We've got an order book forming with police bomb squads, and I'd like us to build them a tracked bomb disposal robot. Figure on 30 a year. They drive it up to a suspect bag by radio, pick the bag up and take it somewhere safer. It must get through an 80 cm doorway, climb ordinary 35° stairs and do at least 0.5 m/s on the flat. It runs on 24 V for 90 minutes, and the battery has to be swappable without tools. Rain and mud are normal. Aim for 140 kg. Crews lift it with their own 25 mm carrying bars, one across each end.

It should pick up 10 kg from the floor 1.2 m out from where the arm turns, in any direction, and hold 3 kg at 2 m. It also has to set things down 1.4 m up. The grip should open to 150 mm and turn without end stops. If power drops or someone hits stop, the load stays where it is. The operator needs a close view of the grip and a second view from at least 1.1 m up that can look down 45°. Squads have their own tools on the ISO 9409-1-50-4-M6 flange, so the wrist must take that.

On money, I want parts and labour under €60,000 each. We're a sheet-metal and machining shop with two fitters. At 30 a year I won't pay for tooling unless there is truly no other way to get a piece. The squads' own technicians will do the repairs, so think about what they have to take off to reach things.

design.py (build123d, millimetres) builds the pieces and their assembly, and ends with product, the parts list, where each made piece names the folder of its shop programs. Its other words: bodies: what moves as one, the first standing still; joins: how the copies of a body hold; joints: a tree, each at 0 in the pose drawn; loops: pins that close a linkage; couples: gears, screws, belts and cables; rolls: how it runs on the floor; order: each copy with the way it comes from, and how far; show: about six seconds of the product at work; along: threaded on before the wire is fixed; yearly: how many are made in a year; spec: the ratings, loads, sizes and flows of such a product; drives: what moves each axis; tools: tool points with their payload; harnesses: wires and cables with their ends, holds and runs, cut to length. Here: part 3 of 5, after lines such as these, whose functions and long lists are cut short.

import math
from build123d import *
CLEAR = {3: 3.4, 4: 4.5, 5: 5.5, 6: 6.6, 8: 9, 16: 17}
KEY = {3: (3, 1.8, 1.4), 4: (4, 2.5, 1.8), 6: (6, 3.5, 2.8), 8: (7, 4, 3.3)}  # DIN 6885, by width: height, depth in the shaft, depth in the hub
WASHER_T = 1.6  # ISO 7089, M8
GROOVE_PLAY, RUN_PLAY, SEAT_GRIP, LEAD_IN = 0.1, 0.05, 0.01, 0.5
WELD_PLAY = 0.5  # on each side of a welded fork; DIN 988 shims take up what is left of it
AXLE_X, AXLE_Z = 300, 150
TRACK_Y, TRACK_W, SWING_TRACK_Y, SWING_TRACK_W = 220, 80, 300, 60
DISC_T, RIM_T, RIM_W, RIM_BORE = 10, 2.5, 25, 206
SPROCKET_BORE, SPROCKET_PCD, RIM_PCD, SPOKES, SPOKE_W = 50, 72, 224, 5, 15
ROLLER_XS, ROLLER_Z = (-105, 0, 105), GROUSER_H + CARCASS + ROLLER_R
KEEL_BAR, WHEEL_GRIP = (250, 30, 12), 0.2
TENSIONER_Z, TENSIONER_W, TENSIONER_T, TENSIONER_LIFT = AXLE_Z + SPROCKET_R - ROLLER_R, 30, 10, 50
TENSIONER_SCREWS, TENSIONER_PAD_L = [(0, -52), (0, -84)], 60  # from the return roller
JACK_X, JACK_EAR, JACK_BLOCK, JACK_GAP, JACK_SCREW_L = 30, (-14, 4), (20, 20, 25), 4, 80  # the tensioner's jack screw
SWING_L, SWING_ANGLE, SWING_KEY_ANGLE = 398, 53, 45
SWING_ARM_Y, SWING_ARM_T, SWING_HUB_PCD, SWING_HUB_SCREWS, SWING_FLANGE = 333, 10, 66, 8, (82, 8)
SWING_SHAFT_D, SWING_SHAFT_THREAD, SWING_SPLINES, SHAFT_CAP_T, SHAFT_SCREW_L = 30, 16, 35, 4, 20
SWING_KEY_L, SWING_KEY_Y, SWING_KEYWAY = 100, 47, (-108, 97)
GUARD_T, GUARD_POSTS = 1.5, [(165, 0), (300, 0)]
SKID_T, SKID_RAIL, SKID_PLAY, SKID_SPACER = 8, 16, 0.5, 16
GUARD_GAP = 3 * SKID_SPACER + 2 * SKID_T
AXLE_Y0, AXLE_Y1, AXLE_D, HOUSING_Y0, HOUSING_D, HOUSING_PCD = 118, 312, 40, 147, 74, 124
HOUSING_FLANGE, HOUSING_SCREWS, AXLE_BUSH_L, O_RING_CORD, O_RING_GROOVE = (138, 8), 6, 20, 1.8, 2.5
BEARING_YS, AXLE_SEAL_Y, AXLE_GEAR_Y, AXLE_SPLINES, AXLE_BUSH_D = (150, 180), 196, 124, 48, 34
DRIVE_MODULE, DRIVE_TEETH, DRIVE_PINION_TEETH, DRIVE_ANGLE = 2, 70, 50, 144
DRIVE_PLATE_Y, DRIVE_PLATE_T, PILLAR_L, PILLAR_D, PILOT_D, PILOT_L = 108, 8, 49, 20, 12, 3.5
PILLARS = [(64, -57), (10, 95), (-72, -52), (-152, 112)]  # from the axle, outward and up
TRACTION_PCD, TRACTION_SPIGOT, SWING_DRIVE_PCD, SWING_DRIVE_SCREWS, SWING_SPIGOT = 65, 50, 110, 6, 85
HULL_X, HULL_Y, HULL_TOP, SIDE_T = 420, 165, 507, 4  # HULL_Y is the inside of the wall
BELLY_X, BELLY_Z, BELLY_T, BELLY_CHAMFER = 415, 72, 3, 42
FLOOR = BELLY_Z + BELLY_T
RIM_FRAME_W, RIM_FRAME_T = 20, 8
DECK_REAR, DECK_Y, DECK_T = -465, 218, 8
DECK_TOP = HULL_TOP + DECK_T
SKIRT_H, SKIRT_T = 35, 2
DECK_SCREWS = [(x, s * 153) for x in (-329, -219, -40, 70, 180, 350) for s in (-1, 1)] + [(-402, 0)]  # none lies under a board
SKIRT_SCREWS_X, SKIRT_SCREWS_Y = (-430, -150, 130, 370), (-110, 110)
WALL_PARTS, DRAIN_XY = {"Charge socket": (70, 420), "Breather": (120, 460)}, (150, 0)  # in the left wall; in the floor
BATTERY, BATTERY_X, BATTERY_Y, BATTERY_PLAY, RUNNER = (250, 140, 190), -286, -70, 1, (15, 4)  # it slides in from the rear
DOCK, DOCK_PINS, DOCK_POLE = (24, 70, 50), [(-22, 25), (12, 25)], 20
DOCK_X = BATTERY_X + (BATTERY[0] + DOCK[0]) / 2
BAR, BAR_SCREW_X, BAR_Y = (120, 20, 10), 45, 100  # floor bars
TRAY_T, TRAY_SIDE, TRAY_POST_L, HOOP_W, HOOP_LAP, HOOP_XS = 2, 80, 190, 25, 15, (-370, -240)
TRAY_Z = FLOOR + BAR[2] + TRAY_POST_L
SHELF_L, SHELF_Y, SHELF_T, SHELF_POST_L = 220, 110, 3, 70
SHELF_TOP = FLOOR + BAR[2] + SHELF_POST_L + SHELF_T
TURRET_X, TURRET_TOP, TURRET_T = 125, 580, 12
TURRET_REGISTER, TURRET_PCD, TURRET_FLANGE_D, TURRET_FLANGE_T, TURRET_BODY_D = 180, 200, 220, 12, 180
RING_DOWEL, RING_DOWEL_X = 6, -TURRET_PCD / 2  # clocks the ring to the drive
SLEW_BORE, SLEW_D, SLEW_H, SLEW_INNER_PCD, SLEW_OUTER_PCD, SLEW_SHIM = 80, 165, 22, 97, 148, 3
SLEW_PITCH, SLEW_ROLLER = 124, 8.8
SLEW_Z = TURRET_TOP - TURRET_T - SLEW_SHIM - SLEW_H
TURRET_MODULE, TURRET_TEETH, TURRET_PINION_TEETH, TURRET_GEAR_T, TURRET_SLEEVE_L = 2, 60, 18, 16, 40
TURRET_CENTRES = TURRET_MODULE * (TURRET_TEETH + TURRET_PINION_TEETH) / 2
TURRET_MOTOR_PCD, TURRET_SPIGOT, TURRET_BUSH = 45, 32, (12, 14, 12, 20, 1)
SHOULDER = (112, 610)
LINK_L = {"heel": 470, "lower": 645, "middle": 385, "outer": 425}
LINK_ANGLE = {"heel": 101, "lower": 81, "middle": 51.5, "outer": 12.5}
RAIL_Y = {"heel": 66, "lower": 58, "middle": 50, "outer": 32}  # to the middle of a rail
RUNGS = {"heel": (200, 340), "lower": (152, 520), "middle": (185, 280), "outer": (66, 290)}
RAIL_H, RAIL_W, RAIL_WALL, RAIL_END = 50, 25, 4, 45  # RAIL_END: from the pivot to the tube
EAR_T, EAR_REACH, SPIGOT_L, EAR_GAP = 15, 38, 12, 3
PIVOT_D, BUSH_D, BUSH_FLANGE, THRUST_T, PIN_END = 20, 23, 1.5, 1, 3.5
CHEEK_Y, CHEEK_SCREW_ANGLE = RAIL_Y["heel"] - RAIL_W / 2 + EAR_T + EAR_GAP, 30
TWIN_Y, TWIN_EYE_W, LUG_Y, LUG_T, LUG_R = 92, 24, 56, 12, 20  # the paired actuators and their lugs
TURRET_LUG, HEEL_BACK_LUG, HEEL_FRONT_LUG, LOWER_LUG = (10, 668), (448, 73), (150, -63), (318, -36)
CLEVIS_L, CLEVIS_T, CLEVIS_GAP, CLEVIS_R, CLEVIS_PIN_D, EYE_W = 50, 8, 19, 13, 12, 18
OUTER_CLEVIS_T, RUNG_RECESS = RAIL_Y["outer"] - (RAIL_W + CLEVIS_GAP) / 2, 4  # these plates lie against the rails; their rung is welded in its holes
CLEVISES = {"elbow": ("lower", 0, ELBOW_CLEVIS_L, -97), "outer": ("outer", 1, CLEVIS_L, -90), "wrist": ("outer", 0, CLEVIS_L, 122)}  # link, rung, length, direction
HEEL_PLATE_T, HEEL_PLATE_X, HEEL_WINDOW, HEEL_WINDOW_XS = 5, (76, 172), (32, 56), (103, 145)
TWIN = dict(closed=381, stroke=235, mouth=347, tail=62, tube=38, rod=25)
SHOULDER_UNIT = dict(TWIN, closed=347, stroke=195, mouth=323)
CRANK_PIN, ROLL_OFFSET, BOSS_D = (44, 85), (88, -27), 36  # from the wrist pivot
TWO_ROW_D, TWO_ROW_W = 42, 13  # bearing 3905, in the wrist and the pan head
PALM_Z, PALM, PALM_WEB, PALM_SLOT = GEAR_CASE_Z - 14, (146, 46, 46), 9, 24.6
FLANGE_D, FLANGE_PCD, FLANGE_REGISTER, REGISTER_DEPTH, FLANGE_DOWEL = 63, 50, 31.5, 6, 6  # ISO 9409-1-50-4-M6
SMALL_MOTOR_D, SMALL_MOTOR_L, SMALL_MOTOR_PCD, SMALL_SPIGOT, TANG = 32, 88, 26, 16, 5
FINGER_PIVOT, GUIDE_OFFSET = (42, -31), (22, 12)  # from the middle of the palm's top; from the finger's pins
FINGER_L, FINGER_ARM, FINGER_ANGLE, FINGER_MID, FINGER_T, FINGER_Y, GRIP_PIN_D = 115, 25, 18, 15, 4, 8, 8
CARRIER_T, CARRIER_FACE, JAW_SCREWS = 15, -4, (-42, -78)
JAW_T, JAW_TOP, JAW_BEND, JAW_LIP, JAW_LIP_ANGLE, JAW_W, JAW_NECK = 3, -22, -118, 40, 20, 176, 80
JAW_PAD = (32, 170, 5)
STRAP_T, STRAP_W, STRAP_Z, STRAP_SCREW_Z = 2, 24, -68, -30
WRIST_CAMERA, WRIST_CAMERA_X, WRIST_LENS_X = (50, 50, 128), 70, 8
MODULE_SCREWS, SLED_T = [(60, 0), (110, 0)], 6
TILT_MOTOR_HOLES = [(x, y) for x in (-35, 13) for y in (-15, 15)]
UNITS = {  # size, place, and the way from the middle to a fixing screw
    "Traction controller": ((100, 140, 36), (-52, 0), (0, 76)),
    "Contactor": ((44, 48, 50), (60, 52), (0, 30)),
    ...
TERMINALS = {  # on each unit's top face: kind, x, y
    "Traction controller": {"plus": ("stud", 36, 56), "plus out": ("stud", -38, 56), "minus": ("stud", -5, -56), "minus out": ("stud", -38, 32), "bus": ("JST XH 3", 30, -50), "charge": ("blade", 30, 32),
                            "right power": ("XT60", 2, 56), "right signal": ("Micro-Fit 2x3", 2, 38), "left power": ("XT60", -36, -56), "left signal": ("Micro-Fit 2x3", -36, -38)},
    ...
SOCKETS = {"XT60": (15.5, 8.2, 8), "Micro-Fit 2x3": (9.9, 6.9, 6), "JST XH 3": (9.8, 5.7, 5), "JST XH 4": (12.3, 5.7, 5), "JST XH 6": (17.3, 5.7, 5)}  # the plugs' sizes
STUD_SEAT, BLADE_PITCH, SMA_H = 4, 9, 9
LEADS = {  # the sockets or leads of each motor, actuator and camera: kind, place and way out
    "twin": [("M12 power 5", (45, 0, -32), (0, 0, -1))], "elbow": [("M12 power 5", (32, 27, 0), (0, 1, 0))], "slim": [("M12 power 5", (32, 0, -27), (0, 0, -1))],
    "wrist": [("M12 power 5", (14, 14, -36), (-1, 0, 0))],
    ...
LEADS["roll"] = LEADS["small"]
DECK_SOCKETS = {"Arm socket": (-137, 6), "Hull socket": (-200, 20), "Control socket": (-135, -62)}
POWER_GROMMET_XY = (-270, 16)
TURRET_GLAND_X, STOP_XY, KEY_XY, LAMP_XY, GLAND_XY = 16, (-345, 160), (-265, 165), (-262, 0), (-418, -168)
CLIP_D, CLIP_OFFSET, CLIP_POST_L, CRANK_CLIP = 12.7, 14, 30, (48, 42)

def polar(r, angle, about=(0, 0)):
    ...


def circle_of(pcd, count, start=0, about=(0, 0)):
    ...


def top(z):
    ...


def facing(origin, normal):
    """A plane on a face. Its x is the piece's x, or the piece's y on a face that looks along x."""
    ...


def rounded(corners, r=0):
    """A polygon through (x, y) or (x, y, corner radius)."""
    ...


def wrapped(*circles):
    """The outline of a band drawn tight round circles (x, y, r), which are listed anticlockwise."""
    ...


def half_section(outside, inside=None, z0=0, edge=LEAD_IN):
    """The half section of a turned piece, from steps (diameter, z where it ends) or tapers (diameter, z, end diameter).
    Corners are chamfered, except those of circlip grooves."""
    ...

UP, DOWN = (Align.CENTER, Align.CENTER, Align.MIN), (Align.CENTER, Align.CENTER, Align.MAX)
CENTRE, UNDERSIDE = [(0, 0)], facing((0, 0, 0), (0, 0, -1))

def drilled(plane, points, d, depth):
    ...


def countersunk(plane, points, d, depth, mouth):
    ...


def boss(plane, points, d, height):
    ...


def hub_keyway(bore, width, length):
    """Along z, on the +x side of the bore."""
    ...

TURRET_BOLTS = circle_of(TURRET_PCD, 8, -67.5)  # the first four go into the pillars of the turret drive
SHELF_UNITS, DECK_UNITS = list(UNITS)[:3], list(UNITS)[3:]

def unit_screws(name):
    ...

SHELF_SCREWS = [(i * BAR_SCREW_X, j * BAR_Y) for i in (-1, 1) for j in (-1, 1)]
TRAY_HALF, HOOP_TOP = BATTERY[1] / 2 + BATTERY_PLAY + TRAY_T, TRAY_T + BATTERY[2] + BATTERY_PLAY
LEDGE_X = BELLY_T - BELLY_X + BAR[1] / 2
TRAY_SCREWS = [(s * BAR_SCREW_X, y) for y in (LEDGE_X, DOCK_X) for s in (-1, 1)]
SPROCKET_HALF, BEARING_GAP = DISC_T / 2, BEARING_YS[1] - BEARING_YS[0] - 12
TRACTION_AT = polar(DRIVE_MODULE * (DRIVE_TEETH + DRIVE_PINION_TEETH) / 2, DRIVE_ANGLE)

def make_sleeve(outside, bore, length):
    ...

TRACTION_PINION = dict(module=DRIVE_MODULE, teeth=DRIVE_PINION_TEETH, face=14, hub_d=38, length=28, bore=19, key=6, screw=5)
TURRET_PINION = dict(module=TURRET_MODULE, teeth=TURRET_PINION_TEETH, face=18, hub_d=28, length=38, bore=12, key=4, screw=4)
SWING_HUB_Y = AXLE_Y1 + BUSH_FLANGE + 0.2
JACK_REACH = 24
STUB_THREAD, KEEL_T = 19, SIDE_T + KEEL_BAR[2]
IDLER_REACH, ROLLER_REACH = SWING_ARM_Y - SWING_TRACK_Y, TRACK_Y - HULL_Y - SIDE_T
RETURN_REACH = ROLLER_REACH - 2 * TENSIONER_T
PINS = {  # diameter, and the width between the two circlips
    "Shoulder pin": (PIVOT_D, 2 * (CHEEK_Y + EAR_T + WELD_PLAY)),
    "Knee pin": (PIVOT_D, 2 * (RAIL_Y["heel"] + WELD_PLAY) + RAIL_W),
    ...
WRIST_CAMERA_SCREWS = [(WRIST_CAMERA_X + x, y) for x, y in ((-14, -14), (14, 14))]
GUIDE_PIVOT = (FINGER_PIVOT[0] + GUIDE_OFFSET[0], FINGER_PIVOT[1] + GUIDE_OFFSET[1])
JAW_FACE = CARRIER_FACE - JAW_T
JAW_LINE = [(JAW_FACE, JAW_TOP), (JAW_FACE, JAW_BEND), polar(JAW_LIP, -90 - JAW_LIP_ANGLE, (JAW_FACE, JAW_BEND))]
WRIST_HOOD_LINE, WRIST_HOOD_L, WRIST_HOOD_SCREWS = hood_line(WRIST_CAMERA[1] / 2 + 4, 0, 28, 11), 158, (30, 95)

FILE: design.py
def make_key(width, length, outline=SlotOverall):
    with BuildPart() as key:
        with BuildSketch():
            outline(length, width)
        extrude(amount=KEY[width][0])
    return key.part


BEARINGS = {"6002": (15, 20.4, 32, 9), "3905": (25, 30.5, TWO_ROW_D, TWO_ROW_W), "6908": (40, 47, 62, 12)}  # bore, inner ring, outside, width


def make_inner_ring(size):
    bore, shoulder, _, width = BEARINGS[size]
    return make_sleeve(shoulder, bore, width)


def make_outer_ring(size):
    _, shoulder, outside, width = BEARINGS[size]
    with BuildPart() as ring:
        add(make_sleeve(outside, shoulder + 0.2, width))
        for z in (0.4, width):  # the seals lie below the faces
            drilled(top(z), CENTRE, (shoulder + outside) / 2, 0.4)
    return ring.part


def make_slewing_outer():
    r, h, mid = SLEW_PITCH / 2 + 0.25, 0.707 * SLEW_ROLLER, SLEW_H / 2
    with BuildPart() as ring:  # the V is the rollers' track
        revolve(Plane.XZ * rounded([(r, 0), (SLEW_D / 2, 0), (SLEW_D / 2, SLEW_H), (r, SLEW_H), (r, mid + h), (r + h, mid), (r, mid - h)]), Axis.Z)
        chamfer(ring.edges().filter_by(GeomType.CIRCLE).group_by(SortBy.RADIUS)[-1], SLEW_H / 20)
        drilled(top(SLEW_H), circle_of(SLEW_OUTER_PCD, 10), CLEAR[5], SLEW_H)
        drilled(top(SLEW_H), circle_of(SLEW_OUTER_PCD, 10), 9.5, 5.4)
    return ring.part


def make_slewing_inner():
    r, h, mid = SLEW_PITCH / 2, 0.707 * SLEW_ROLLER, SLEW_H / 2
    half = [(SLEW_BORE / 2, 0), (r - 0.25, 0), (r - 0.25, mid - h), (r, mid - h)]
    with BuildPart() as ring:
        revolve(Plane.XZ * rounded(half + [(r + h, mid)] + [(x, SLEW_H - z) for x, z in half[::-1]]), Axis.Z)
        chamfer(ring.edges().filter_by(GeomType.CIRCLE).group_by(SortBy.RADIUS)[0], SLEW_H / 20)
        drilled(top(SLEW_H), circle_of(SLEW_INNER_PCD, 10), 5, SLEW_H)
    return ring.part


def make_flanged_bush(bore, d, length, flange_d, flange_t):
    with BuildPart() as bush:
        revolve(half_section([(d, 0), (flange_d, flange_t)], [(bore, flange_t)], flange_t - length, edge=0.3), Axis.Z)
    return bush.part


def make_shaft_seal():
    with BuildPart() as seal:
        revolve(Plane.XZ * rounded([(31, 0), (31, 8), (23.5, 8), (22.5, 3), (22.5, 2), (25, 2), (25.5, 6), (29, 6), (29, 0)]), Axis.Z)
    return seal.part


def make_o_ring():
    with BuildPart() as ring:  # between the swing shaft and the hollow axle
        Torus((SWING_SHAFT_D + O_RING_CORD) / 2, O_RING_CORD / 2)
    return ring.part


def make_v_ring():
    r = TURRET_BODY_D / 2
    bore = r - 1.9  # it is stretched on by a tenth, of which a fifth is drawn
    with BuildPart() as seal:  # z = 0 is the face that its lip presses on
        revolve(Plane.XZ * rounded([(bore, -14), (r + 8, -14), (r + 8, -5), (r + 3, -5), (r + 8, -0.8), (r + 8, 0.3), (r + 6.5, 0.3), (r, -4), (bore, -4)]), Axis.Z)
    return seal.part


def make_grommet(hole, bore, panel):
    with BuildPart() as grommet:
        revolve(half_section([(round(1.15 * hole), -panel), (hole, 0), (hole + 4, 2.5)], [(bore, 2.5)], -panel - 2.5), Axis.Z)
    return grommet.part


def make_gland_grommet(thread, length, body, height, bundle, _):
    with BuildPart() as grommet:
        revolve(half_section([(bundle + 6, height - 2)], [(bundle, height - 2)], 8), Axis.Z)
    return grommet.part


def make_gland(thread, length, body, height, bundle, cables):
    with BuildPart() as gland:
        revolve(half_section([(thread, 0), (body, 4), (body - 3, 7), (body, height)], [(bundle + 1, height)], -length), Axis.Z)
        add(make_gland_grommet(thread, length, body, height, bundle, cables), mode=Mode.SUBTRACT)
    return gland.part


def make_cable_clip():
    with BuildPart() as clip:  # the cable runs along x, beside the screw
        with BuildSketch(Plane.YZ):
            with Locations((CLIP_OFFSET, CLIP_D / 2 + 1.5)):
                Circle(CLIP_D / 2 + 1.5)
            add(rounded([(-6, 0), (CLIP_OFFSET, 0), (CLIP_OFFSET, 3), (-6, 3)]))
            with Locations((CLIP_OFFSET, CLIP_D / 2 + 1.5)):
                Circle(CLIP_D / 2, mode=Mode.SUBTRACT)
        extrude(amount=6, both=True)
        drilled(top(3), CENTRE, CLEAR[5], 3)
    return clip.part


TIE_MOUNT_H = 5


def make_tie_mount():
    with BuildPart() as mount:  # the cable runs along x
        Box(20, 20, 1.5, align=UP)
        Box(10, 8, TIE_MOUNT_H, align=UP)
        with Locations((0, 0, 1.5)):
            Box(6, 8, 2, align=UP, mode=Mode.SUBTRACT)
    return mount.part


def sockets(kind):
    for plug, at, way in LEADS[kind]:
        length = 30 if kind in ("small", "roll") else 14
        boss(facing(at, way).offset(-length), CENTRE, 8 if plug.startswith("M8") else 12, length)


def terminal(kind, plane):
    """A bolt with room for a ring lug under its head, one or two 6.3 blades, or a socket."""
    with Locations(plane):
        if kind == "stud":
            Cylinder(7, STUD_SEAT, align=UP)
            Cylinder(3, STUD_SEAT + 2, align=UP)
        elif kind == "SMA":
            Cylinder(6.35 / 2, SMA_H, align=UP)
        elif kind in SOCKETS:
            length, width, depth = SOCKETS[kind]
            Box(length + 2.4, width + 2.4, depth, align=UP)
            Box(length + 0.4, width + 0.4, depth, align=UP, mode=Mode.SUBTRACT)
            with GridLocations(length / 2, 0, 2, 1):
                Cylinder(width / 5, depth - 1, align=UP)  # the pins
        else:
            with GridLocations(0, BLADE_PITCH, 1, 2 if kind == "blades" else 1):
                Box(6.3, 0.8, 8, align=UP)
    if kind == "stud":
        with BuildSketch(plane.offset(STUD_SEAT + 2)) as head:
            RegularPolygon(5, 6, major_radius=False)
        extrude(head.sketch, amount=4)


GEAR_MOTORS = {  # steps behind the face; spigot; bolt circle, thread and its depth; shaft, its length, key, and the journal beyond
    "traction": ([(70, -173), (80, -82), (74, -78), (80, 0)], -208, (TRACTION_SPIGOT, 3), (TRACTION_PCD, 6, 14), (19, 42, 6, 0)),
    "turret": ([(50, -140), (56, -72), (52, -70), (56, 0)], -168, (TURRET_SPIGOT, 3), (TURRET_MOTOR_PCD, 5, 10), (12, 52, 4, 15)),
    "small": ([(30, -76), (SMALL_MOTOR_D - 1, -38), (SMALL_MOTOR_D, 0)], -SMALL_MOTOR_L, (SMALL_SPIGOT, 2), (SMALL_MOTOR_PCD, 3, 7), (8, 20, 0, 0)),
}
GEAR_MOTORS["roll"] = (*GEAR_MOTORS["small"][:-1], (8, 20, 3, 9))


def make_gear_motor(kind):
    steps, back, (spigot, high), (pcd, m, depth), (shaft, *_) = GEAR_MOTORS[kind]
    with BuildPart() as motor:
        revolve(half_section(steps + [(spigot - RUN_PLAY, high)], z0=back), Axis.Z)
        drilled(top(high), CENTRE, shaft + 0.1, high + 15.1)
        drilled(top(0), circle_of(pcd, 4, 45), m, depth)
        sockets(kind)
    return motor.part


def make_gear_motor_shaft(kind):
    d, length, key, journal = GEAR_MOTORS[kind][-1]
    with BuildPart() as shaft:
        revolve(half_section([(d - 0.03, length + journal)], z0=-15), Axis.Z)
        if key:
            add(Plane((d / 2 - KEY[key][1], 0, 0.68 * length), (0, 0, 1), (1, 0, 0)) * make_key(key, 0.6 * length))
        else:
            with Locations((TANG / 2 + 2, 0, length), (-TANG / 2 - 2, 0, length)):
                Box(4, d, 14, align=DOWN, mode=Mode.SUBTRACT)
    return shaft.part


SWING_DRIVE_W, SWING_DRIVE_D, SWING_WORM_X, SWING_MOTOR_TOP, SWING_SLEEVE_D = 100, 142, 75, 250, 48


def make_swing_drive():
    worm = Plane((SWING_WORM_X, 0, -SWING_DRIVE_W / 2), (1, 0, 0), (0, 1, 0))
    with BuildPart() as case:
        revolve(half_section([(100, -82), (SWING_DRIVE_D, -18), (128, 0), (SWING_SPIGOT - RUN_PLAY, 3)], z0=-SWING_DRIVE_W), Axis.Z)
        boss(worm.offset(-36), CENTRE, 58, 106)
        boss(worm.offset(70), CENTRE, 70, SWING_MOTOR_TOP - 70)
        drilled(top(3), CENTRE, SWING_SLEEVE_D + 0.1, SWING_DRIVE_W + 3)
        drilled(top(0), circle_of(SWING_DRIVE_PCD, SWING_DRIVE_SCREWS), 8, 14)
        sockets("swing")
    return case.part


def make_swing_drive_hub():
    with BuildPart() as hub:
        add(make_sleeve(SWING_SLEEVE_D, SWING_SHAFT_D, SWING_DRIVE_W + 12))
        hub_keyway(SWING_SHAFT_D, 8, SWING_DRIVE_W + 12)
        drilled(facing((SWING_SLEEVE_D / 2, 0, 7), (1, 0, 0)), CENTRE, 6, 10)
    return hub.part


TWIN_MOTOR, TWIN_MOTOR_END = (50, 20), 110
SHOULDER_MOTOR = (98, 45)  # it passes over the box's lid at every shoulder angle


def make_worm_actuator(unit, motor, gearbox):
    """Rear pin on z, rod toward +x, worm motor toward +z."""
    with BuildPart() as case:
        with BuildSketch():
            SlotCenterPoint((15, 0), (0, 0), 36)
        extrude(amount=TWIN_EYE_W / 2, both=True)
        with BuildSketch(Plane.YZ.offset(26)):
            RectangleRounded(gearbox, 46, 16)
        extrude(amount=68)
        boss(Plane.YZ.offset(94), CENTRE, 44, 14)
        boss(Plane.YZ.offset(94), CENTRE, unit["tube"], unit["mouth"] - 94)
        extrude(top(-10) * wrapped((motor[0], 0, 21), (*motor, 22)), 30, dir=(0, 0, 1))
        boss(top(0), [motor], 42, 38)
        boss(top(30), [motor], 54, TWIN_MOTOR_END - 30)
        fillet(case.edges().sort_by(Axis.Z)[-1], 7)
        drilled(Plane.YZ.offset(unit["mouth"]), CENTRE, unit["rod"] + 0.1, unit["mouth"] - unit["tail"])
        drilled(top(TWIN_EYE_W / 2), CENTRE, PIVOT_D + 0.05, TWIN_EYE_W)
        sockets("twin")
    return case.part


def make_twin_actuator():
    return make_worm_actuator(TWIN, TWIN_MOTOR, 62)


def make_shoulder_actuator(hand):
    return make_worm_actuator(SHOULDER_UNIT, (SHOULDER_MOTOR[0], hand * SHOULDER_MOTOR[1]), 46)


def make_actuator(mouth, tail, neck, tube, rod, motor, offset, can, side, lead, **_):
    """Rear pin on z, rod toward +x, the motor beside the tube."""
    beside = polar(offset, side)
    with BuildPart() as case:
        with BuildSketch():
            SlotCenterPoint((neck / 2 + 1, 0), (0, 0), 24)
        extrude(amount=EYE_W / 2, both=True)
        extrude(Plane.YZ.offset(neck) * wrapped((0, 0, tube / 2 + 2), (*beside, motor / 2 + 1)), tail - neck, dir=(1, 0, 0))
        boss(Plane.YZ.offset(tail), [beside], motor, can)
        fillet(case.edges().sort_by(Axis.X)[-1], 3)
        boss(Plane.YZ.offset(tail), CENTRE, tube, mouth - tail)
        drilled(Plane.YZ.offset(mouth), CENTRE, rod + 0.1, mouth - tail)
        drilled(top(EYE_W / 2), CENTRE, CLEVIS_PIN_D + 0.05, EYE_W)
        sockets(lead)
    return case.part


def make_actuator_rod(unit):
    """The eye is on z, the rod toward -x."""
    pin, eye, width = (PIVOT_D, 36, TWIN_EYE_W) if unit["rod"] > PIVOT_D else (CLEVIS_PIN_D, 24, EYE_W)
    with BuildPart() as rod:
        boss(Plane.YZ.offset(unit["tail"] - unit["closed"]), CENTRE, unit["rod"], unit["closed"] - unit["tail"])
        with Locations((0, 0, width), (0, 0, -width)):
            Box(eye + 14, eye, width, mode=Mode.SUBTRACT)
        Cylinder(eye / 2, width)
        drilled(top(width / 2), CENTRE, pin + 0.05, width)
    return rod.part


def make_tilt_motor():
    with BuildPart() as motor:
        extrude(rounded([(-40, -20), (18, -20), (18, 20), (-40, 20)], 4), -33)
        boss(Plane.YZ.offset(-82), [(0, -16.5)], 31.5, 42)
        boss(top(0), CENTRE, 13, 1)
        drilled(top(1), CENTRE, 8.1, 26.1)
        drilled(top(0), TILT_MOTOR_HOLES, 4.3, 33)
        sockets("tilt")
    return motor.part


def make_tilt_motor_shaft():
    with BuildPart() as shaft:
        boss(top(-25), CENTRE, 7.98, 40)
        with Locations((4, 0, 15)):
            Box(2, 8, 12, align=DOWN, mode=Mode.SUBTRACT)
    return shaft.part


def make_camera_module():
    with BuildPart() as module:
        extrude(rounded([(45, -24), (125, -24), (125, 24), (45, 24)], 2), 52)
        boss(Plane.YZ.offset(125), [(0, 27)], 40, 22)
        drilled(UNDERSIDE, MODULE_SCREWS, 3, 6)
        with Locations((66, 31, 34)):
            Box(26, 16, 16)
        sockets("module")
    return module.part


def make_window():
    with BuildPart() as window:
        Cylinder(27, 3, align=UP)
    return window.part


def make_wrist_camera():
    deep, wide, length = WRIST_CAMERA
    with BuildPart() as camera:  # hangs from z = 0 and looks down at the jaws
        with BuildSketch():
            RectangleRounded(deep, wide, 14)
        extrude(amount=-length)
        countersunk(facing((0, 0, -length), (0, 0, -1)), [(WRIST_LENS_X, 0)], 24, 5, 28)  # the lens looks past the palm's ends
        drilled(top(0), [(x - WRIST_CAMERA_X, y) for x, y in WRIST_CAMERA_SCREWS], 4, 8)
        drilled(Plane.YZ.offset(deep / 2), [(0, -z) for z in WRIST_HOOD_SCREWS], 4, 8)
        sockets("bullet")
    return camera.part


def make_battery():
    length, width, height = BATTERY
    with BuildPart() as battery:  # its two sockets lie deep and off the middle, so that it docks one way only
        Box(*BATTERY, align=UP)
        fillet(battery.edges().filter_by(Axis.Z), 6)
        Box(length, width - 2 * RUNNER[0], RUNNER[1], align=UP, mode=Mode.SUBTRACT)
        drilled(Plane.YZ.offset(length / 2), DOCK_PINS, 8, 24)
        with Locations((-length / 2, 0, height - 50)):  # the grip: a bar across a recess
            Box(80, 104, 76, mode=Mode.SUBTRACT)
            Box(12, 104, 20, align=(Align.MIN, Align.CENTER, Align.CENTER))
    return battery.part


def make_battery_dock():
    ears = [(0, -BAR_SCREW_X), (0, BAR_SCREW_X)]
    with BuildPart() as dock:
        Box(*DOCK, align=UP)
        extrude(wrapped(*[(*ear, 9) for ear in ears]), 3)
        drilled(top(3), ears, CLEAR[6], 3)
        boss(Plane.YZ.offset(-DOCK[0] / 2 - 22), DOCK_PINS, 8, 22)
        for s in (-1, 1):
            terminal("stud", Plane((0, s * DOCK_POLE, DOCK[2])))
    return dock.part


def make_unit(name):
    """A boxed electric unit on a flange with two fixing holes."""
    size, (x, y), _ = UNITS[name]
    ears = [(u - x, v - y) for u, v in unit_screws(name)]
    with BuildPart() as unit:
        Box(*size, align=UP)
        fillet(unit.edges().filter_by(Axis.Z), 4)
        extrude(wrapped(*[(*ear, 7) for ear in ears]), 3)
        drilled(top(3), ears, CLEAR[4], 3)
        for kind, u, v in TERMINALS[name].values():
            terminal(kind, Plane((u, v, size[2])))
    return unit.part

PANEL_PARTS = {  # steps from the lowest point, that point, and the thread in the panel
    "Stop button": ([(21, -14), (22, 0), (60, 2), (29.5, 11), (16, 20)], -47, (22, 1.5)),
    "Key switch": ([(21, -14), (22, 0), (30, 9), (19, 18)], -45, (22, 1.5)),
    "Aerial": ([(6.35, 0), (14, 16), (12, 58, 9)], -11, (6.35, 0.7)),
    "Camera socket": ([(12, 0), (16, 3), (12, 12)], -9, (12, 1)),
    "Charge socket": ([(12, 0), (17, 3), (15, 16)], -10, (12, 1)),
    "Breather": ([(12, 0), (17, 7)], -10, (12, 1)),
    "Arm socket": ([(40, 0), (50, 3), (36, 12)], -32, (40, 1.5)),
    "Hull socket": ([(23, -15), (25, 0), (31, 3), (22, 10)], -28, (25, 1.5)),
    "Control socket": ([(17, -15), (20, 0), (26, 3), (16, 10)], -26, (20, 1.5)),
    "Work lamp": ([(12, 0), (30, 5), (16, 26)], -14, (12, 1)),
}
SWITCH_TABS, TAB_PITCH = {"Stop button": 2, "Key switch": 3}, 7


def make_panel_part(name):
    steps, z0, _ = PANEL_PARTS[name]
    with BuildPart() as part:
        revolve(half_section(steps, z0=z0), Axis.Z)
        if name in SWITCH_TABS:
            with Locations((0, 0, z0)), GridLocations(0, TAB_PITCH, 1, SWITCH_TABS[name]):
                Box(4.8, 0.8, 7, align=DOWN)
        if name == "Work lamp":
            boss(Plane.YZ.offset(-45), [(0, 48)], 56, 70)
            fillet(part.edges().sort_by(Axis.X)[0], 16)
            countersunk(Plane.YZ.offset(25), [(0, 48)], 42, 4, 48)
    return part.part


def make_stop_head():
    with BuildPart() as head:
        boss(top(20), CENTRE, 40, 19)
        fillet(head.edges().sort_by(Axis.Z)[-1], 8)
    return head.part


# ================================================================ where each copy goes, and in which order
PLACES, BODIES, JOINS, JOINTS, LOOPS, COUPLES, DRIVES, SCREWS = {}, {"hull": []}, [], [], [], [], [], {}
FLIP, UPRIGHT, HERE = Rot(180, 0, 0), Rot(90, 0, 0), Location()
PLUS_X, PLUS_Y, PLUS_Z, MINUS_X, MINUS_Y, MINUS_Z = (1, 0, 0), (0, 1, 0), (0, 0, 1), (-1, 0, 0), (0, -1, 0), (0, 0, -1)


def up(z):
    return Pos(0, 0, z)


def turn(angle):
    return Rot(0, 0, angle)


def point(frame, x=0, y=0, z=0):
    return [round(v, 3) for v in (frame * Pos(x, y, z)).position]


def toward(frame, way):
    return [round(v, 6) for v in ((frame * Pos(*way)).position - frame.position).normalized()]


def spots(frame, points, z=0, flip=False):
    return [frame * Pos(x, y, z) * (FLIP if flip else HERE) for x, y in points]


def copy(name, body, place):
    PLACES.setdefault(name, []).append(place)
    label = f"{name}-{len(PLACES[name])}"
    BODIES.setdefault(body, []).append(label)
    return label


def join(how, first, *others):
    JOINS.extend([first, other, how] for other in others)


def joint(name, on, moves, frame, axis=PLUS_Z, travel=None, kind="hinge", **words):
    JOINTS.append({"name": name, "type": kind, "on": on, "moves": moves, "at": point(frame), "axis": toward(frame, axis), **({"range": list(travel)} if travel else {}), **words})


def seal(first, *others):
    join("glue", first, *others)  # a bead of sealant in a screwed joint, which a blade parts


def drive(name, by, rated, peak, speed, **words):
    DRIVES.append({"joint": name, "by": by, "rated": rated, "peak": peak, "speed": speed, "brake": True, **words})


class Bench:
    """One sub-assembly: its steps in order. body takes the copies for which no other is named."""

    def __init__(self, name, body):
        self.name, self.body, self.steps = name, body, []

    def put(self, copies, frame, way=PLUS_Z, travel=100):
        self.steps.append({"put": list(copies), "from": toward(frame, way), "travel": travel})
        return copies

    def by_way_of(self, frame, *moves):
        """Gives the last step a way in of several straight moves, from its place outward."""
        self.steps[-1] = {"put": self.steps[-1]["put"], "path": [[round(b - a, 3) for a, b in zip(point(frame), point(frame, *move))] for move in moves]}

    def fit(self, name, place, way=PLUS_Z, travel=100, body=None):
        return self.put([copy(name, body or self.body, place)], place, way, travel)[0]

    def fit_all(self, name, places, way=PLUS_Z, travel=100, body=None):
        return self.put([copy(name, body or self.body, place) for place in places], places[0], way, travel)

    def screw(self, kind, m, length, places, body=None):
        SCREWS[name := f"{kind} screw M{m}x{length}"] = (kind, m, length)
        return self.fit_all(name, places, travel=length + 5, body=body)

    def mount(self, other, frame=HERE, way=PLUS_Z, travel=200):
        self.steps.append({"group": other.name, "steps": other.steps})
        self.put(["@" + other.name], frame, way, travel)

    def bearing(self, size, place, housing, outer_body, inner_body, way=PLUS_Z):
        outer, inner = self.put([copy(f"Bearing {size} outer", outer_body, place), copy(f"Bearing {size} inner", inner_body, place)], place, way, 70)
        join("press", outer, housing)  # metal seats are K7 and drawn at the ring's size
        return inner

    def motor(self, name, place, shaft_body, angle=0, way=MINUS_Z):
        return self.put([copy(name, self.body, place), copy(f"{name} shaft", shaft_body, place * turn(angle))], place, way)


ON_FLAT = Location(Plane((0, 0, 0), PLUS_Z, PLUS_X))  # for keys and set screws on the +x side of a shaft


def fit_pinion(bench, name, sizes, place, body, screw_length, way=PLUS_Z):
    pinion, key = bench.fit(name, place, way, body=body), sizes["key"]
    seat = sizes["bore"] / 2 - KEY[key][1] + KEY[key][0] if key else TANG / 2
    bench.screw("Set", sizes["screw"], screw_length, [place * Pos(seat + screw_length, 0, (sizes["face"] + sizes["length"]) / 2) * ON_FLAT], body)
    return pinion


def fit_clips(bench, name, frame, body):
    d, grip = PINS[name]
    for side in (HERE, FLIP):
        bench.fit(f"Circlip {d}", frame * side * up(grip / 2 + GROOVE_PLAY), travel=10, body=body)


def fit_pin(bench, name, frame, body):
    bench.fit(name, frame, travel=PINS[name][1] + 30, body=body)
    fit_clips(bench, name, frame, body)


def fit_wheel(bench, name, body, carrier, stub, frame):
    """A road wheel or idler with its bearings; frame is the wheel's middle on its stub."""
    group = Bench(body, body)
    wheel = group.fit(name, frame)
    join("press", stub, *[group.bearing("6002", frame * up(z), wheel, body, carrier) for z in (-9, 0)])
    group.fit("Bore circlip 32", frame * up(9), travel=20)
    bench.mount(group, frame, travel=60)
    bench.fit("Circlip 15", frame * up(9), travel=20, body=carrier)
    joint(body, carrier, body, Pos(frame.position), PLUS_Y)
    return wheel


def fit_gland(bench, name, place):
    bench.put([copy(name, bench.body, place), copy(f"{name} grommet", bench.body, place)], place)


def fit_stub_nut(bench, frame, plate):
    bench.fit("Washer M12", frame * FLIP * up(plate), travel=25)
    bench.fit("Lock nut M12", frame * FLIP * up(plate + 2.5), travel=25)


# Every screw without a lock nut is set with thread locker, which also seals the tapped holes that go through a wall.
robot = Bench("robot", "hull")

# ---------------------------------------------------------------- hull: TIG welded in a jig, bored and coated afterwards
SIDES, ENDS = {-1: "right", 1: "left"}, {1: "front", -1: "rear"}
belly = robot.fit("Belly", HERE)
for place in [Pos(0, s * BAR_Y, FLOOR) for s in SIDES] + [Pos(x, BATTERY_Y, z) * turn(90) for x, z in ((DOCK_X, FLOOR), (LEDGE_X, TRAY_Z - BAR[2]))]:
    join("weld", belly, robot.fit("Floor bar", place, travel=450))
WALL = {-1: UPRIGHT * up(HULL_Y), 1: turn(180) * UPRIGHT * up(HULL_Y)}  # y is up and z outward
walls = [robot.fit(f"Hull side {name}", WALL[side]) for side, name in SIDES.items()]
wall_of = dict(zip(SIDES, walls))
join("weld", belly, *walls)
join("weld", robot.fit("Hull rim", up(HULL_TOP - RIM_FRAME_T)), belly, *walls)
for wall, frame in zip(walls, WALL.values()):
    join("weld", robot.fit("Keel bar", frame * Pos(0, BELLY_Z, -KEEL_BAR[2]), MINUS_Y, 36), wall, belly)
    join("weld", wall, robot.fit("Tensioner pad", frame * Pos(0, TENSIONER_Z, SIDE_T)), robot.fit("Jack block", frame * Pos(JACK_X, TENSIONER_Z + JACK_EAR[0] - JACK_GAP, SIDE_T)))


# ---------------------------------------------------------------- running gear; the right side is driven at the front, the left at the rear
def corner(end, side):
    """On an axle in the middle of the hull: x toward that end, z toward that side."""
    return Location(Plane((end * AXLE_X, 0, AXLE_Z), (end, 0, 0), (0, side, 0)))


def fit_sprocket(bench, name, body, frame, rim, screw_length):
    """The toothed disc with the rim on its +z side, whose screws stand out on the other side as studs."""
    group = Bench(name, body)
    disc = group.fit("Sprocket disc", frame * up(-SPROCKET_HALF))
    RIMS[disc] = group.fit(rim, frame * up(SPROCKET_HALF))
    group.screw("Button", 5, 25, spots(frame, circle_of(RIM_PCD, SPOKES), SPROCKET_HALF + RIM_T))
    if dished := rim == "Sprocket dish":
        fit_second_rim(group, body, frame)
    bench.mount(group, frame)
    bench.screw("Cap", 6, screw_length, spots(frame, circle_of(SPROCKET_PCD, SPOKES), SPROCKET_HALF + RIM_T * dished), body)
    return disc


def fit_second_rim(bench, body, frame):
    bench.fit("Sprocket rim", frame * FLIP * up(SPROCKET_HALF), travel=150, body=body)
    bench.fit_all("Lock nut M5", spots(frame * FLIP, circle_of(RIM_PCD, SPOKES), SPROCKET_HALF + RIM_T), travel=150, body=body)


def lay_track(name, place, body):
    track, cord = copy(name, body, place), copy(f"{name} cord", body, place)
    join("overmould", track, cord)
    robot.steps.extend({"put": [ply], "in_place": "wound"} for ply in (track, cord))
    return track


def from_inside(end, side):
    """The way to a hull wall from above, in the frame of that corner."""
    return [(0, 0, -80), (-80, -480 * end * side, 0)]


SPROCKETS, RIMS, AXLE_GEARS, ROAD_WHEELS = {}, {}, {}, {}
for end in ENDS:
    frame = corner(end, -end)
    seal(wall_of[-end], *robot.fit_all("Pillar", spots(frame, PILLARS, HULL_Y - PILLAR_L)))
    robot.by_way_of(frame, *from_inside(end, -end))
    robot.fit_all("Washer M8", spots(frame, PILLARS, HULL_Y + SIDE_T))
    robot.screw("Button", 8, 20, spots(frame, PILLARS, HULL_Y + SIDE_T + WASHER_T))
for side in SIDES:
    for k, x in enumerate(ROLLER_XS):
        frame, name = Location(facing((x, side * (HULL_Y + SIDE_T), ROLLER_Z), (0, side, 0))), f"{SIDES[side]} road wheel {k + 1}"
        stub = robot.fit("Road wheel stub", frame)
        seal(wall_of[side], stub)
        fit_stub_nut(robot, frame, KEEL_T)
        ROAD_WHEELS[name] = side, fit_wheel(robot, "Road wheel", name, "hull", stub, frame * up(ROLLER_REACH))
    frame, name = WALL[side] * Pos(0, TENSIONER_Z, SIDE_T + TENSIONER_T), f"{SIDES[side]} return roller"
    group = Bench(f"{SIDES[side]} tensioner", "hull")
    group.fit("Tensioner slide", frame)
    stub = group.fit("Return stub", frame * up(TENSIONER_T))
    group.screw("Flat", 8, 20, [frame * FLIP])
    robot.mount(group, frame, PLUS_Y, 100)
    robot.fit_all("Washer M8", spots(frame, TENSIONER_SCREWS, TENSIONER_T))
    robot.screw("Cap", 8, 20, spots(frame, TENSIONER_SCREWS, TENSIONER_T + WASHER_T))
    robot.screw("Hexagon", 8, JACK_SCREW_L, [frame * Pos(JACK_X, JACK_EAR[0] - JACK_SCREW_L, TENSIONER_T / 2) * UPRIGHT])
    ROAD_WHEELS[name] = side, fit_wheel(robot, "Road wheel", name, "hull", stub, frame * up(TENSIONER_T + RETURN_REACH))
    for end in ENDS:
        frame, name, driven = corner(end, side), f"{ENDS[end]} {SIDES[side]} axle", end == -side
        group = Bench(f"{name} housing", "hull")
        housing = group.fit("Axle housing", frame * up(HOUSING_Y0))
        rings = [group.bearing("6908", frame * up(BEARING_YS[0]), housing, "hull", name)]
        group.fit("Bearing sleeve", frame * up(BEARING_YS[0] + 12))
        group.fit("Inner sleeve", frame * up(BEARING_YS[0] + 12), body=name)
        rings.append(group.bearing("6908", frame * up(BEARING_YS[1]), housing, "hull", name))
        group.fit("Bore circlip 62", frame * up(BEARING_YS[1] + 12), travel=20)
        join("press", group.fit("Shaft seal", frame * up(AXLE_SEAL_Y)), housing)
        robot.mount(group, frame)
        seal(wall_of[side], housing)
        robot.screw("Cap", 6, 12, spots(frame, circle_of(HOUSING_PCD, HOUSING_SCREWS), HULL_Y, True))
        robot.by_way_of(frame, *from_inside(end, side))
        group = Bench(name, name)
        axle = group.fit("Axle", frame)
        group.fit("O-ring", frame * up(AXLE_Y1 - AXLE_BUSH_L - O_RING_GROOVE / 2))
        join("press", axle, *rings, group.fit("Axle bush", frame * up(AXLE_Y1)))
        SPROCKETS[end, side, "main"] = fit_sprocket(group, f"{name} main sprocket", name, frame * up(TRACK_Y) * FLIP, "Sprocket rim", 20)
        robot.mount(group, frame)  # drawn in by a bolt through its bore, against a tube on the inboard inner ring
        if driven:
            AXLE_GEARS[end] = robot.fit("Axle gear", frame * up(AXLE_GEAR_Y), MINUS_Z, 50, name)
        else:
            robot.fit("Axle collar", frame * up(AXLE_GEAR_Y), MINUS_Z, 50, name)
        join("snap", robot.fit("Circlip 40", frame * up(AXLE_GEAR_Y) * FLIP, travel=20, body=name), axle)
        joint(f"{SIDES[side]} track" if driven else name, "hull", name, Pos(end * AXLE_X, side * TRACK_Y, AXLE_Z), PLUS_Y)

for end in ENDS:
    side, frame, swing = -end, corner(end, -end), f"{ENDS[end]} swing"
    track, pinion_body = f"{SIDES[side]} track", f"{SIDES[side]} pinion"
    plate = frame * up(DRIVE_PLATE_Y)
    at_motor, keyed = plate * Pos(*TRACTION_AT), frame * turn(SWING_ANGLE + SWING_KEY_ANGLE)
    group, meshed = Bench(f"{ENDS[end]} drive module", "hull"), DRIVE_ANGLE + 180 / DRIVE_PINION_TEETH
    group.fit("Drive plate", plate)
    drive(track, group.motor("Traction motor", at_motor * turn(90), pinion_body, meshed - 90), 80, 160, 300)
    group.screw("Button", 6, 20, spots(at_motor, circle_of(TRACTION_PCD, 4, 45), DRIVE_PLATE_T))
    pinion = fit_pinion(group, "Traction pinion", TRACTION_PINION, at_motor * up(AXLE_GEAR_Y - 1 - DRIVE_PLATE_Y) * turn(meshed), pinion_body, 6)
    hub = keyed * up(DRIVE_PLATE_Y - SWING_DRIVE_W - 12)
    drive(swing, group.put([copy("Swing drive", "hull", plate), copy("Swing drive hub", swing, hub)], plate, MINUS_Z), 550, 700, 10)
    group.screw("Button", 8, 20, spots(plate, circle_of(SWING_DRIVE_PCD, SWING_DRIVE_SCREWS), DRIVE_PLATE_T))
    robot.mount(group)
    robot.by_way_of(frame, (0, 0, -30), (-25, 0, 0), (0, 0, -10), (0, 450, 0))
    for at, aside in zip(PILLARS, (0, 0, -80, 0)):
        way_in = (0, 0, -125), *[(aside, 0, 0)] * bool(aside), (0, 480, 0)
        robot.fit_all("Washer M8", spots(plate, [at], 0, True))
        robot.by_way_of(frame, *way_in)
        robot.screw("Button", 8, 20, spots(plate, [at], -WASHER_T, True))
        robot.by_way_of(frame, *way_in)
    joint(pinion_body, "hull", pinion_body, Pos(at_motor.position), PLUS_Y)
    COUPLES.append({"follows": pinion_body, "drive": track, "ratio": -DRIVE_TEETH / DRIVE_PINION_TEETH, "between": [pinion, AXLE_GEARS[end]]})
    robot.fit("Swing shaft", keyed, travel=700, body=swing)
    robot.fit("Key 8x100", keyed * Pos(SWING_SHAFT_D / 2 - KEY[8][1], 0, SWING_KEY_Y) * ON_FLAT, body=swing)
    robot.by_way_of(keyed, (0, 0, -SWING_KEY_L - 4), (60, 0, 0))  # laid in beside the hub and slid home
    robot.screw("Set", 6, 6, [hub * Pos(SWING_SHAFT_D / 2 + 3 + 6, 0, 7) * ON_FLAT], swing)
    joint(swing, "hull", swing, frame, MINUS_Z, (SWING_ANGLE - 75, SWING_ANGLE + 60))
    # The track slides on from the side, slack, while the outer rims are off; its straight runs are lifted over the road wheels.
    belt = lay_track("Main track", Pos(-AXLE_X, side * TRACK_Y, AXLE_Z) * UPRIGHT, "hull")
    for at in ENDS:
        name = f"{ENDS[at]} {SIDES[side]} axle"
        fit_second_rim(robot, name, corner(at, side) * up(TRACK_Y) * FLIP)
        SPROCKETS[at, side, "swing"] = fit_sprocket(robot, f"{name} swing sprocket", name, corner(at, side) * up(SWING_TRACK_Y), "Sprocket dish", 25)
    followers = {f"{ENDS[-end]} {SIDES[side]} axle": SPROCKETS[-end, side, "main"], **{name: wheel for name, (s, wheel) in ROAD_WHEELS.items() if s == side}}
    COUPLES.extend({"follows": name, "drive": track, "between": [wheel, SPROCKETS[end, side, "main"]], "belt": belt} for name, wheel in followers.items())

for end in ENDS:
    for side in SIDES:
        swing, sense = f"{ENDS[end]} swing", -end * side
        frame, name = corner(end, side) * turn(sense * SWING_ANGLE), f"{ENDS[end]} {SIDES[side]}"
        keyed, outside = frame * turn(sense * SWING_KEY_ANGLE), SWING_ARM_Y + SWING_ARM_T
        group = Bench(f"{name} swing arm", swing)
        group.fit("Swing arm", frame * up(SWING_ARM_Y))
        group.fit("Swing hub", keyed * up(SWING_HUB_Y), MINUS_Z)
        group.screw("Button", 8, 20, spots(frame, circle_of(SWING_HUB_PCD, SWING_HUB_SCREWS), outside))
        tip = frame * Pos(SWING_L, 0, SWING_ARM_Y) * FLIP
        stub = group.fit("Idler stub", tip)
        group.screw("Cap", 5, 30, [tip * Pos(JACK_REACH, 0, -SWING_ARM_T / 2) * ON_FLAT])
        fit_stub_nut(group, tip, SWING_ARM_T)
        idler = fit_wheel(group, "Idler", f"{name} idler", swing, stub, tip * up(IDLER_REACH))
        inward = frame * up(SWING_ARM_Y) * FLIP
        for k in range(3):
            if k:
                group.fit("Swing skid", inward * up(k * (SKID_SPACER + SKID_T) - SKID_T))
            group.fit_all("Skid spacer", spots(inward, GUARD_POSTS, k * (SKID_SPACER + SKID_T)))
        group.fit("Swing guard", inward * up(GUARD_GAP))
        group.screw("Button", 8, 75, spots(inward, GUARD_POSTS, GUARD_GAP + GUARD_T))
        robot.mount(group, frame)
        robot.fit("Shaft cap", frame * up(outside), body=swing)
        robot.fit("Shaft screw", frame * up(outside + SHAFT_CAP_T), body=swing)
        belt = lay_track("Swing track", corner(end, -end) * up(sense * SWING_TRACK_Y) * turn(SWING_ANGLE), swing)
        COUPLES.append({"follows": f"{name} idler", "drive": f"{SIDES[side]} track" if sense > 0 else f"{name} axle", "between": [idler, SPROCKETS[end, side, "swing"]], "belt": belt})

# ---------------------------------------------------------------- battery shelf and power parts
TRAY, ON_TRAY = Pos(0, BATTERY_Y, TRAY_Z) * turn(-90), Pos(0, BATTERY_Y, TRAY_Z + TRAY_T)
robot.screw("Button", 6, 12, spots(HERE, [DRAIN_XY], BELLY_Z, True))  # the drain plug
for x, side, z in ((-100, 1, 335), (90, 1, 335), (290, 1, 400), (-40, -1, 300)):
    join("glue", robot.fit("Tie mount", Location(facing((x, side * HULL_Y, z), (0, -side, 0)))), wall_of[side])
    robot.by_way_of(HERE, (0, -40 * side, 0), (0, 0, 250))
robot.fit_all("Battery post", spots(TRAY, TRAY_SCREWS[2:], -TRAY_POST_L), travel=450)
group = Bench("battery shelf", "hull")
tray = group.fit("Battery shelf", TRAY)
join("weld", tray, *group.fit_all("Battery hoop", spots(TRAY, [(0, x) for x in HOOP_XS])))
join("glue", group.fit("Tie mount", Location(facing((POWER_GROMMET_XY[0], BATTERY_Y + TRAY_HALF, TRAY_Z + 65), PLUS_Y)) * turn(90)), tray)
robot.mount(group)
robot.by_way_of(HERE, (30, 0, 0), (0, 0, 250))
robot.fit("Battery dock", ON_TRAY * Pos(DOCK_X, 0), travel=250)
robot.screw("Button", 6, 12, spots(TRAY, TRAY_SCREWS[:2], TRAY_T) + spots(TRAY, TRAY_SCREWS[2:], TRAY_T + 3))
robot.fit_all("Shelf post", spots(HERE, SHELF_SCREWS, FLOOR + BAR[2]), travel=450)
group = Bench("power shelf", "hull")
group.fit("Power shelf", up(SHELF_TOP - SHELF_T))
for name in SHELF_UNITS:
    group.fit(name, Pos(*UNITS[name][1], SHELF_TOP))
    group.screw("Button", 4, 8, spots(HERE, unit_screws(name), SHELF_TOP + 3))
robot.mount(group, travel=450)
robot.screw("Button", 6, 12, spots(HERE, SHELF_SCREWS, SHELF_TOP))
for name, (x, z) in WALL_PARTS.items():
    robot.fit(name, WALL[1] * Pos(-x, z, SIDE_T))
    robot.fit("Panel nut M12", WALL[1] * Pos(-x, z) * FLIP)
    robot.by_way_of(HERE, (0, -40, 0), (0, 0, 120))

# ---------------------------------------------------------------- deck, with the turret's bearing and drive
AXIS = Pos(TURRET_X, 0, 0)
TURRET_GEAR_Z, TURRET_MOTOR_Z = SLEW_Z - TURRET_SLEEVE_L - TURRET_GEAR_T, HULL_TOP - PILLAR_L - DRIVE_PLATE_T
deck = Bench("deck", "hull")
seal(deck.fit("Deck", up(HULL_TOP)), "Hull rim-1")
join("press", deck.fit("Dowel 6x12", AXIS * Pos(RING_DOWEL_X, 0, DECK_TOP - 6)), "Deck-1")
ring = deck.fit("Turret ring", AXIS * up(DECK_TOP))
join("press", deck.fit("Turret bush", AXIS * Pos(TURRET_CENTRES, 0, HULL_TOP) * FLIP), ring)
seal("Deck-1", ring)
deck.fit_all("Pillar", spots(AXIS, TURRET_BOLTS[:4], HULL_TOP - PILLAR_L), MINUS_Z)
deck.screw("Cap", 8, 35, spots(AXIS, TURRET_BOLTS, DECK_TOP + TURRET_FLANGE_T))
deck.fit_all("Lock nut M8", spots(AXIS, TURRET_BOLTS[4:], HULL_TOP, True), travel=25)
deck.put([copy("Slewing bearing outer", "hull", AXIS * up(SLEW_Z)), copy("Slewing bearing inner", "turret", AXIS * up(SLEW_Z))], HERE)
deck.screw("Cap", 5, 25, spots(AXIS, circle_of(SLEW_OUTER_PCD, 10), SLEW_Z + SLEW_H - 5.4))
join("press", deck.fit("V-ring", AXIS * up(TURRET_TOP - TURRET_T)), ring)  # held by its own stretch
deck.fit("Turret sleeve", AXIS * up(SLEW_Z - TURRET_SLEEVE_L), MINUS_Z, body="turret")
gear = deck.fit("Turret gear", AXIS * up(TURRET_GEAR_Z), MINUS_Z, body="turret")
deck.screw("Cap", 5, 65, spots(AXIS, circle_of(SLEW_INNER_PCD, 10), TURRET_GEAR_Z, True), "turret")
group, at_motor = Bench("turret drive", "hull"), AXIS * Pos(TURRET_CENTRES, 0, TURRET_MOTOR_Z)
group.fit("Turret motor plate", AXIS * up(TURRET_MOTOR_Z))
drive("turret", group.motor("Turret motor", at_motor * turn(180), "turret pinion", 180 / TURRET_PINION_TEETH - 180), 100, 150, 15)
group.screw("Button", 5, 16, spots(at_motor, circle_of(TURRET_MOTOR_PCD, 4, 45), DRIVE_PLATE_T))
pinion = fit_pinion(group, "Turret pinion", TURRET_PINION, AXIS * Pos(TURRET_CENTRES, 0, TURRET_GEAR_Z + TURRET_GEAR_T + 1) * turn(180 / TURRET_PINION_TEETH) * FLIP, "turret pinion", 6, MINUS_Z)
deck.mount(group, way=MINUS_Z)
deck.fit_all("Washer M8", spots(AXIS, TURRET_BOLTS[:4], TURRET_MOTOR_Z, True), travel=25)
deck.screw("Button", 8, 20, spots(AXIS, TURRET_BOLTS[:4], TURRET_MOTOR_Z - WASHER_T, True))
deck.fit("Hull grommet", Pos(*POWER_GROMMET_XY, DECK_TOP), travel=20)
for name, at in DECK_SOCKETS.items():
    deck.fit(name, Pos(*at, DECK_TOP))
    deck.fit(f"Panel nut M{PANEL_PARTS[name][2][0]}", Pos(*at, HULL_TOP) * FLIP)
robot.mount(deck, travel=300)
robot.screw("Flat", 6, 16, spots(HERE, DECK_SCREWS, DECK_TOP))
for side, name in SIDES.items():
    robot.put([copy(f"Skirt {name}", "hull", up(DECK_TOP) * Rot(side * 90, 0, 0))], HERE)
    robot.screw("Button", 4, 10, [Location(facing((x, side * (DECK_Y + SKIRT_T), DECK_TOP - DECK_T / 2), (0, side, 0))) for x in SKIRT_SCREWS_X])
robot.screw("Button", 4, 10, [Location(facing((HULL_X + SKIRT_T, y, DECK_TOP - DECK_T / 2), PLUS_X)) for y in SKIRT_SCREWS_Y])
joint("turret", "hull", "turret", AXIS * up(SLEW_Z), PLUS_Z, (-160, 160))
joint("turret pinion", "hull", "turret pinion", at_motor)
COUPLES.append({"follows": "turret pinion", "drive": "turret", "ratio": -TURRET_TEETH / TURRET_PINION_TEETH, "between": [pinion, gear]})


# ---------------------------------------------------------------- arm: each link is TIG welded in a jig and reamed in line afterwards
def in_arm_plane(at, angle=0):
    """z points to the robot's right, along the pins."""
    return UPRIGHT * Location(at, angle)


PIVOTS, LINKS = [SHOULDER], {}
for link in LINK_L:
    LINKS[link] = in_arm_plane(PIVOTS[-1], LINK_ANGLE[link])
    PIVOTS.append(polar(LINK_L[link], LINK_ANGLE[link], PIVOTS[-1]))
WRIST = in_arm_plane(PIVOTS[-1])
CASE = Pos(PIVOTS[-1][0] + ROLL_OFFSET[0], 0, PIVOTS[-1][1] + ROLL_OFFSET[1])
CLEVIS_ZS = (-CLEVIS_GAP / 2 - CLEVIS_T, CLEVIS_GAP / 2)
LUG_ZS = (-LUG_Y - LUG_T, LUG_Y)


def clevis(name):
    link, rung, _, angle = CLEVISES[name]
    return LINKS[link] * Pos(RUNGS[link][rung], 0) * turn(angle)


def fit_clevis(bench, name):
    frame, group = clevis(name), Bench(f"{name} clevis", bench.body)
    rung = group.fit("Outer rung", frame * up(RUNG_RECESS - CLEVIS_GAP / 2 - OUTER_CLEVIS_T))
    plates = [group.fit("Clevis plate", frame * side * up(CLEVIS_GAP / 2)) for side in (FLIP, HERE)]
    join("weld", rung, *plates)
    bench.mount(group, frame)
    return plates


def hang(group, name, parent, frame, pin, bush_face, travel, way):
    """Puts a bushed link between the ears of the one before, and pins it."""
    robot.mount(group, frame, way, 120)
    for side in (HERE, FLIP):
        robot.put([copy("Thrust washer", parent, frame * side * up(bush_face + BUSH_FLANGE + WELD_PLAY / 2))], frame, (0.2, -1, 0), 60)
    fit_pin(robot, pin, frame, parent)
    joint(name, parent, group.body, frame, MINUS_Z, travel)


def lock_pin(ear, body):
    robot.screw("Set", 6, 12, [ear * Location(facing((0, (PIVOT_D - RUN_PLAY) / 2 + 12, EAR_T / 2), PLUS_Y))], body)


group = Bench("turret", "turret")
base = group.fit("Turret plate", AXIS * up(TURRET_TOP - TURRET_T))
ears = [in_arm_plane(SHOULDER) * up(z) for z in (-CHEEK_Y - EAR_T, CHEEK_Y)]
join("weld", base, *[group.fit("Shoulder cheek", ear, PLUS_Y) for ear in ears], *[group.fit("Turret lug", in_arm_plane(TURRET_LUG) * up(z), PLUS_Y) for z in LUG_ZS])
fit_gland(group, "Turret gland", AXIS * Pos(TURRET_GLAND_X, 0, TURRET_TOP - TURRET_T) * FLIP)
group.fit("Panel nut M40", AXIS * Pos(TURRET_GLAND_X, 0, TURRET_TOP))
ears = [ear * turn(CHEEK_SCREW_ANGLE - 90) for ear in ears]
robot.fit("Turret shim", AXIS * up(SLEW_Z + SLEW_H), body="turret")
robot.mount(group)
robot.screw("Cap", 5, 25, spots(AXIS, circle_of(SLEW_INNER_PCD, 10), TURRET_TOP), "turret")

parent = "turret"
for link, name, pin, travel in (("heel", "shoulder", "Shoulder pin", (-18, 92)), ("lower", "knee", "Knee pin", (-1, 70)),
                                ("middle", "elbow", "Elbow pin", (-33, 77)), ("outer", "outer link", "Outer pin", (-46, 40))):
    frame, y, group = LINKS[link], RAIL_Y[link], Bench(f"{link} link", link)
    rails = [group.fit(f"{link.title()} rail", frame * up(-y))]
    if link == "outer":  # too narrow for a torch: each clevis is welded aside, and then lapped to the rails
        across = list(zip(*[fit_clevis(group, which) for which in ("wrist", "outer")]))
    else:
        rungs = [group.fit(f"{link.title()} rung", frame * Pos(x, 0, RAIL_W / 2 - y)) for x in RUNGS[link]]
        across = [rungs, rungs]
    if link == "lower":
        join("weld", rungs[0], *[group.fit("Elbow clevis plate", clevis("elbow") * up(z)) for z in CLEVIS_ZS])
    if link == "middle":
        join("weld", rungs[0], *[group.fit("Double clevis plate", frame * Pos(RUNGS[link][0], 0, z)) for z in CLEVIS_ZS])
    rails.append(group.fit(f"{link.title()} rail", frame * up(y)))
    if link == "heel":
        join("weld", group.fit("Heel plate", frame * Pos(0, HEEL_PLATE_T - RAIL_H / 2) * UPRIGHT), *rails)
    root = up(y + RAIL_W / 2) * FLIP if link == "outer" else up(y - RAIL_W / 2)
    bush_face = y + RAIL_W / 2 if link == "outer" else y - RAIL_W / 2 + EAR_T
    blocks, tips = [], []
    for rail, ties, side, z, lapped in zip(rails, across, (FLIP, HERE), LUG_ZS, (-y - RAIL_W / 2 - CLEVIS_T, y + RAIL_W / 2)):
        tips.append(frame * side * Pos(LINK_L[link], 0, y + RAIL_W / 2) * Rot(0, 180, 0))
        blocks.append(group.fit("Bush block", frame * side * root, MINUS_X))
        join("weld", rail, *ties, blocks[-1], group.fit("Pin block", tips[-1], MINUS_X))
        if link == "heel":
            join("weld", rail, group.fit("Heel back lug", frame * up(z), PLUS_Y), group.fit("Heel front lug", frame * up(z), MINUS_Y))
        if link == "lower":
            join("weld", rail, group.fit("Lower lug", frame * up(lapped), (0, 0, z)))
    for block, side in zip(blocks, (FLIP, HERE)):
        join("press", group.fit("Pivot bush", frame * side * up(bush_face)), block)
    hang(group, name, parent, frame, pin, bush_face, travel, PLUS_X)
    for ear in ears:
        lock_pin(ear, parent)
    parent, ears = link, tips

# ---------------------------------------------------------------- gripper
ROLL_ANGLE = 75
PALM_FRAME = CASE * up(PALM_Z) * turn(ROLL_ANGLE)
TOE = polar(FINGER_ARM, 180 - FINGER_MID + FINGER_ANGLE, FINGER_PIVOT)
KNUCKLE = polar(FINGER_L, FINGER_ANGLE - 90, FINGER_PIVOT)
FINGER_ZS = (-FINGER_Y - FINGER_T, FINGER_Y)
hand = Bench("gripper", "palm")
hand.fit("Palm", PALM_FRAME)
hand.fit("Thrust bearing", PALM_FRAME * up(-2))
lead_screw = hand.fit("Grip screw", PALM_FRAME, body="grip screw")
nut = hand.fit("Grip nut", PALM_FRAME * up(TOE[1]) * UPRIGHT, MINUS_Y, 60, "grip nut")
hand.fit("Thrust bearing", PALM_FRAME * up(5))
join("press", hand.fit("Dowel 6x12", PALM_FRAME * Pos(FLANGE_PCD / 2, 0, -6)), "Palm-1")
for name, angle in (("far", 0), ("near", 180)):
    plane = PALM_FRAME * turn(angle) * UPRIGHT
    finger, guide, jaw = f"{name} finger", f"{name} guide", f"{name} jaw"
    at_finger, at_guide, at_jaw = plane * Location(FINGER_PIVOT, FINGER_ANGLE), plane * Location(GUIDE_PIVOT, FINGER_ANGLE), plane * Pos(*KNUCKLE)
    group = Bench(finger, finger)
    toe = group.fit("Toe pin", plane * Pos(*TOE, FINGER_ZS[0]))
    join("press", toe, *[group.fit("Finger", at_finger * up(z), (0, 0, z)) for z in FINGER_ZS])  # m6 in H7, and shut in by the palm's cheeks
    hand.mount(group, plane, PLUS_X, 100)
    fit_pin(hand, "Palm pin", at_finger, "palm")
    hand.fit_all("Guide link", [at_guide * up(z) for z in FINGER_ZS], MINUS_Y, 50, guide)
    fit_pin(hand, "Palm pin", at_guide, "palm")
    group, at_plate = Bench(jaw, jaw), at_jaw * Rot(-90, 0, 0)
    group.fit("Jaw carrier", at_jaw * up(-CARRIER_T / 2))
    plate = group.fit("Jaw", at_plate, MINUS_X)
    group.screw("Button", 5, 12, [at_jaw * Location(facing((JAW_FACE, y, 0), MINUS_X)) for y in JAW_SCREWS])
    x, z = polar(JAW_LIP - JAW_PAD[0] / 2 - 2, -90 - JAW_LIP_ANGLE, JAW_LINE[1])
    join("glue", group.fit("Jaw pad", at_plate * Pos(x, 0, z) * Rot(0, JAW_LIP_ANGLE - 90, 0)), plate)
    hand.mount(group, plane, MINUS_Y, 60)
    fit_pin(hand, "Finger pin", at_jaw, finger)
    fit_pin(hand, "Finger pin", at_jaw * Pos(*GUIDE_OFFSET), guide)
    joint(finger, "palm", finger, at_finger)
    joint(guide, "palm", guide, at_guide)
    joint(jaw, finger, jaw, at_jaw)
    LOOPS.append({"between": ["grip nut", finger], "type": "slot", "at": point(plane, *TOE), "axis": toward(plane, PLUS_Z), "along": toward(plane, PLUS_X)})
    LOOPS.append({"between": [guide, jaw], "at": point(at_jaw, *GUIDE_OFFSET), "axis": toward(plane, PLUS_Z)})
hand.fit("Screw strap", PALM_FRAME * turn(90), MINUS_Z, 55)
for side in SIDES:
    hand.screw("Button", 4, 10, [PALM_FRAME * Location(facing((0, side * (PALM[1] / 2 + STRAP_T), STRAP_SCREW_Z), (0, side, 0)))])
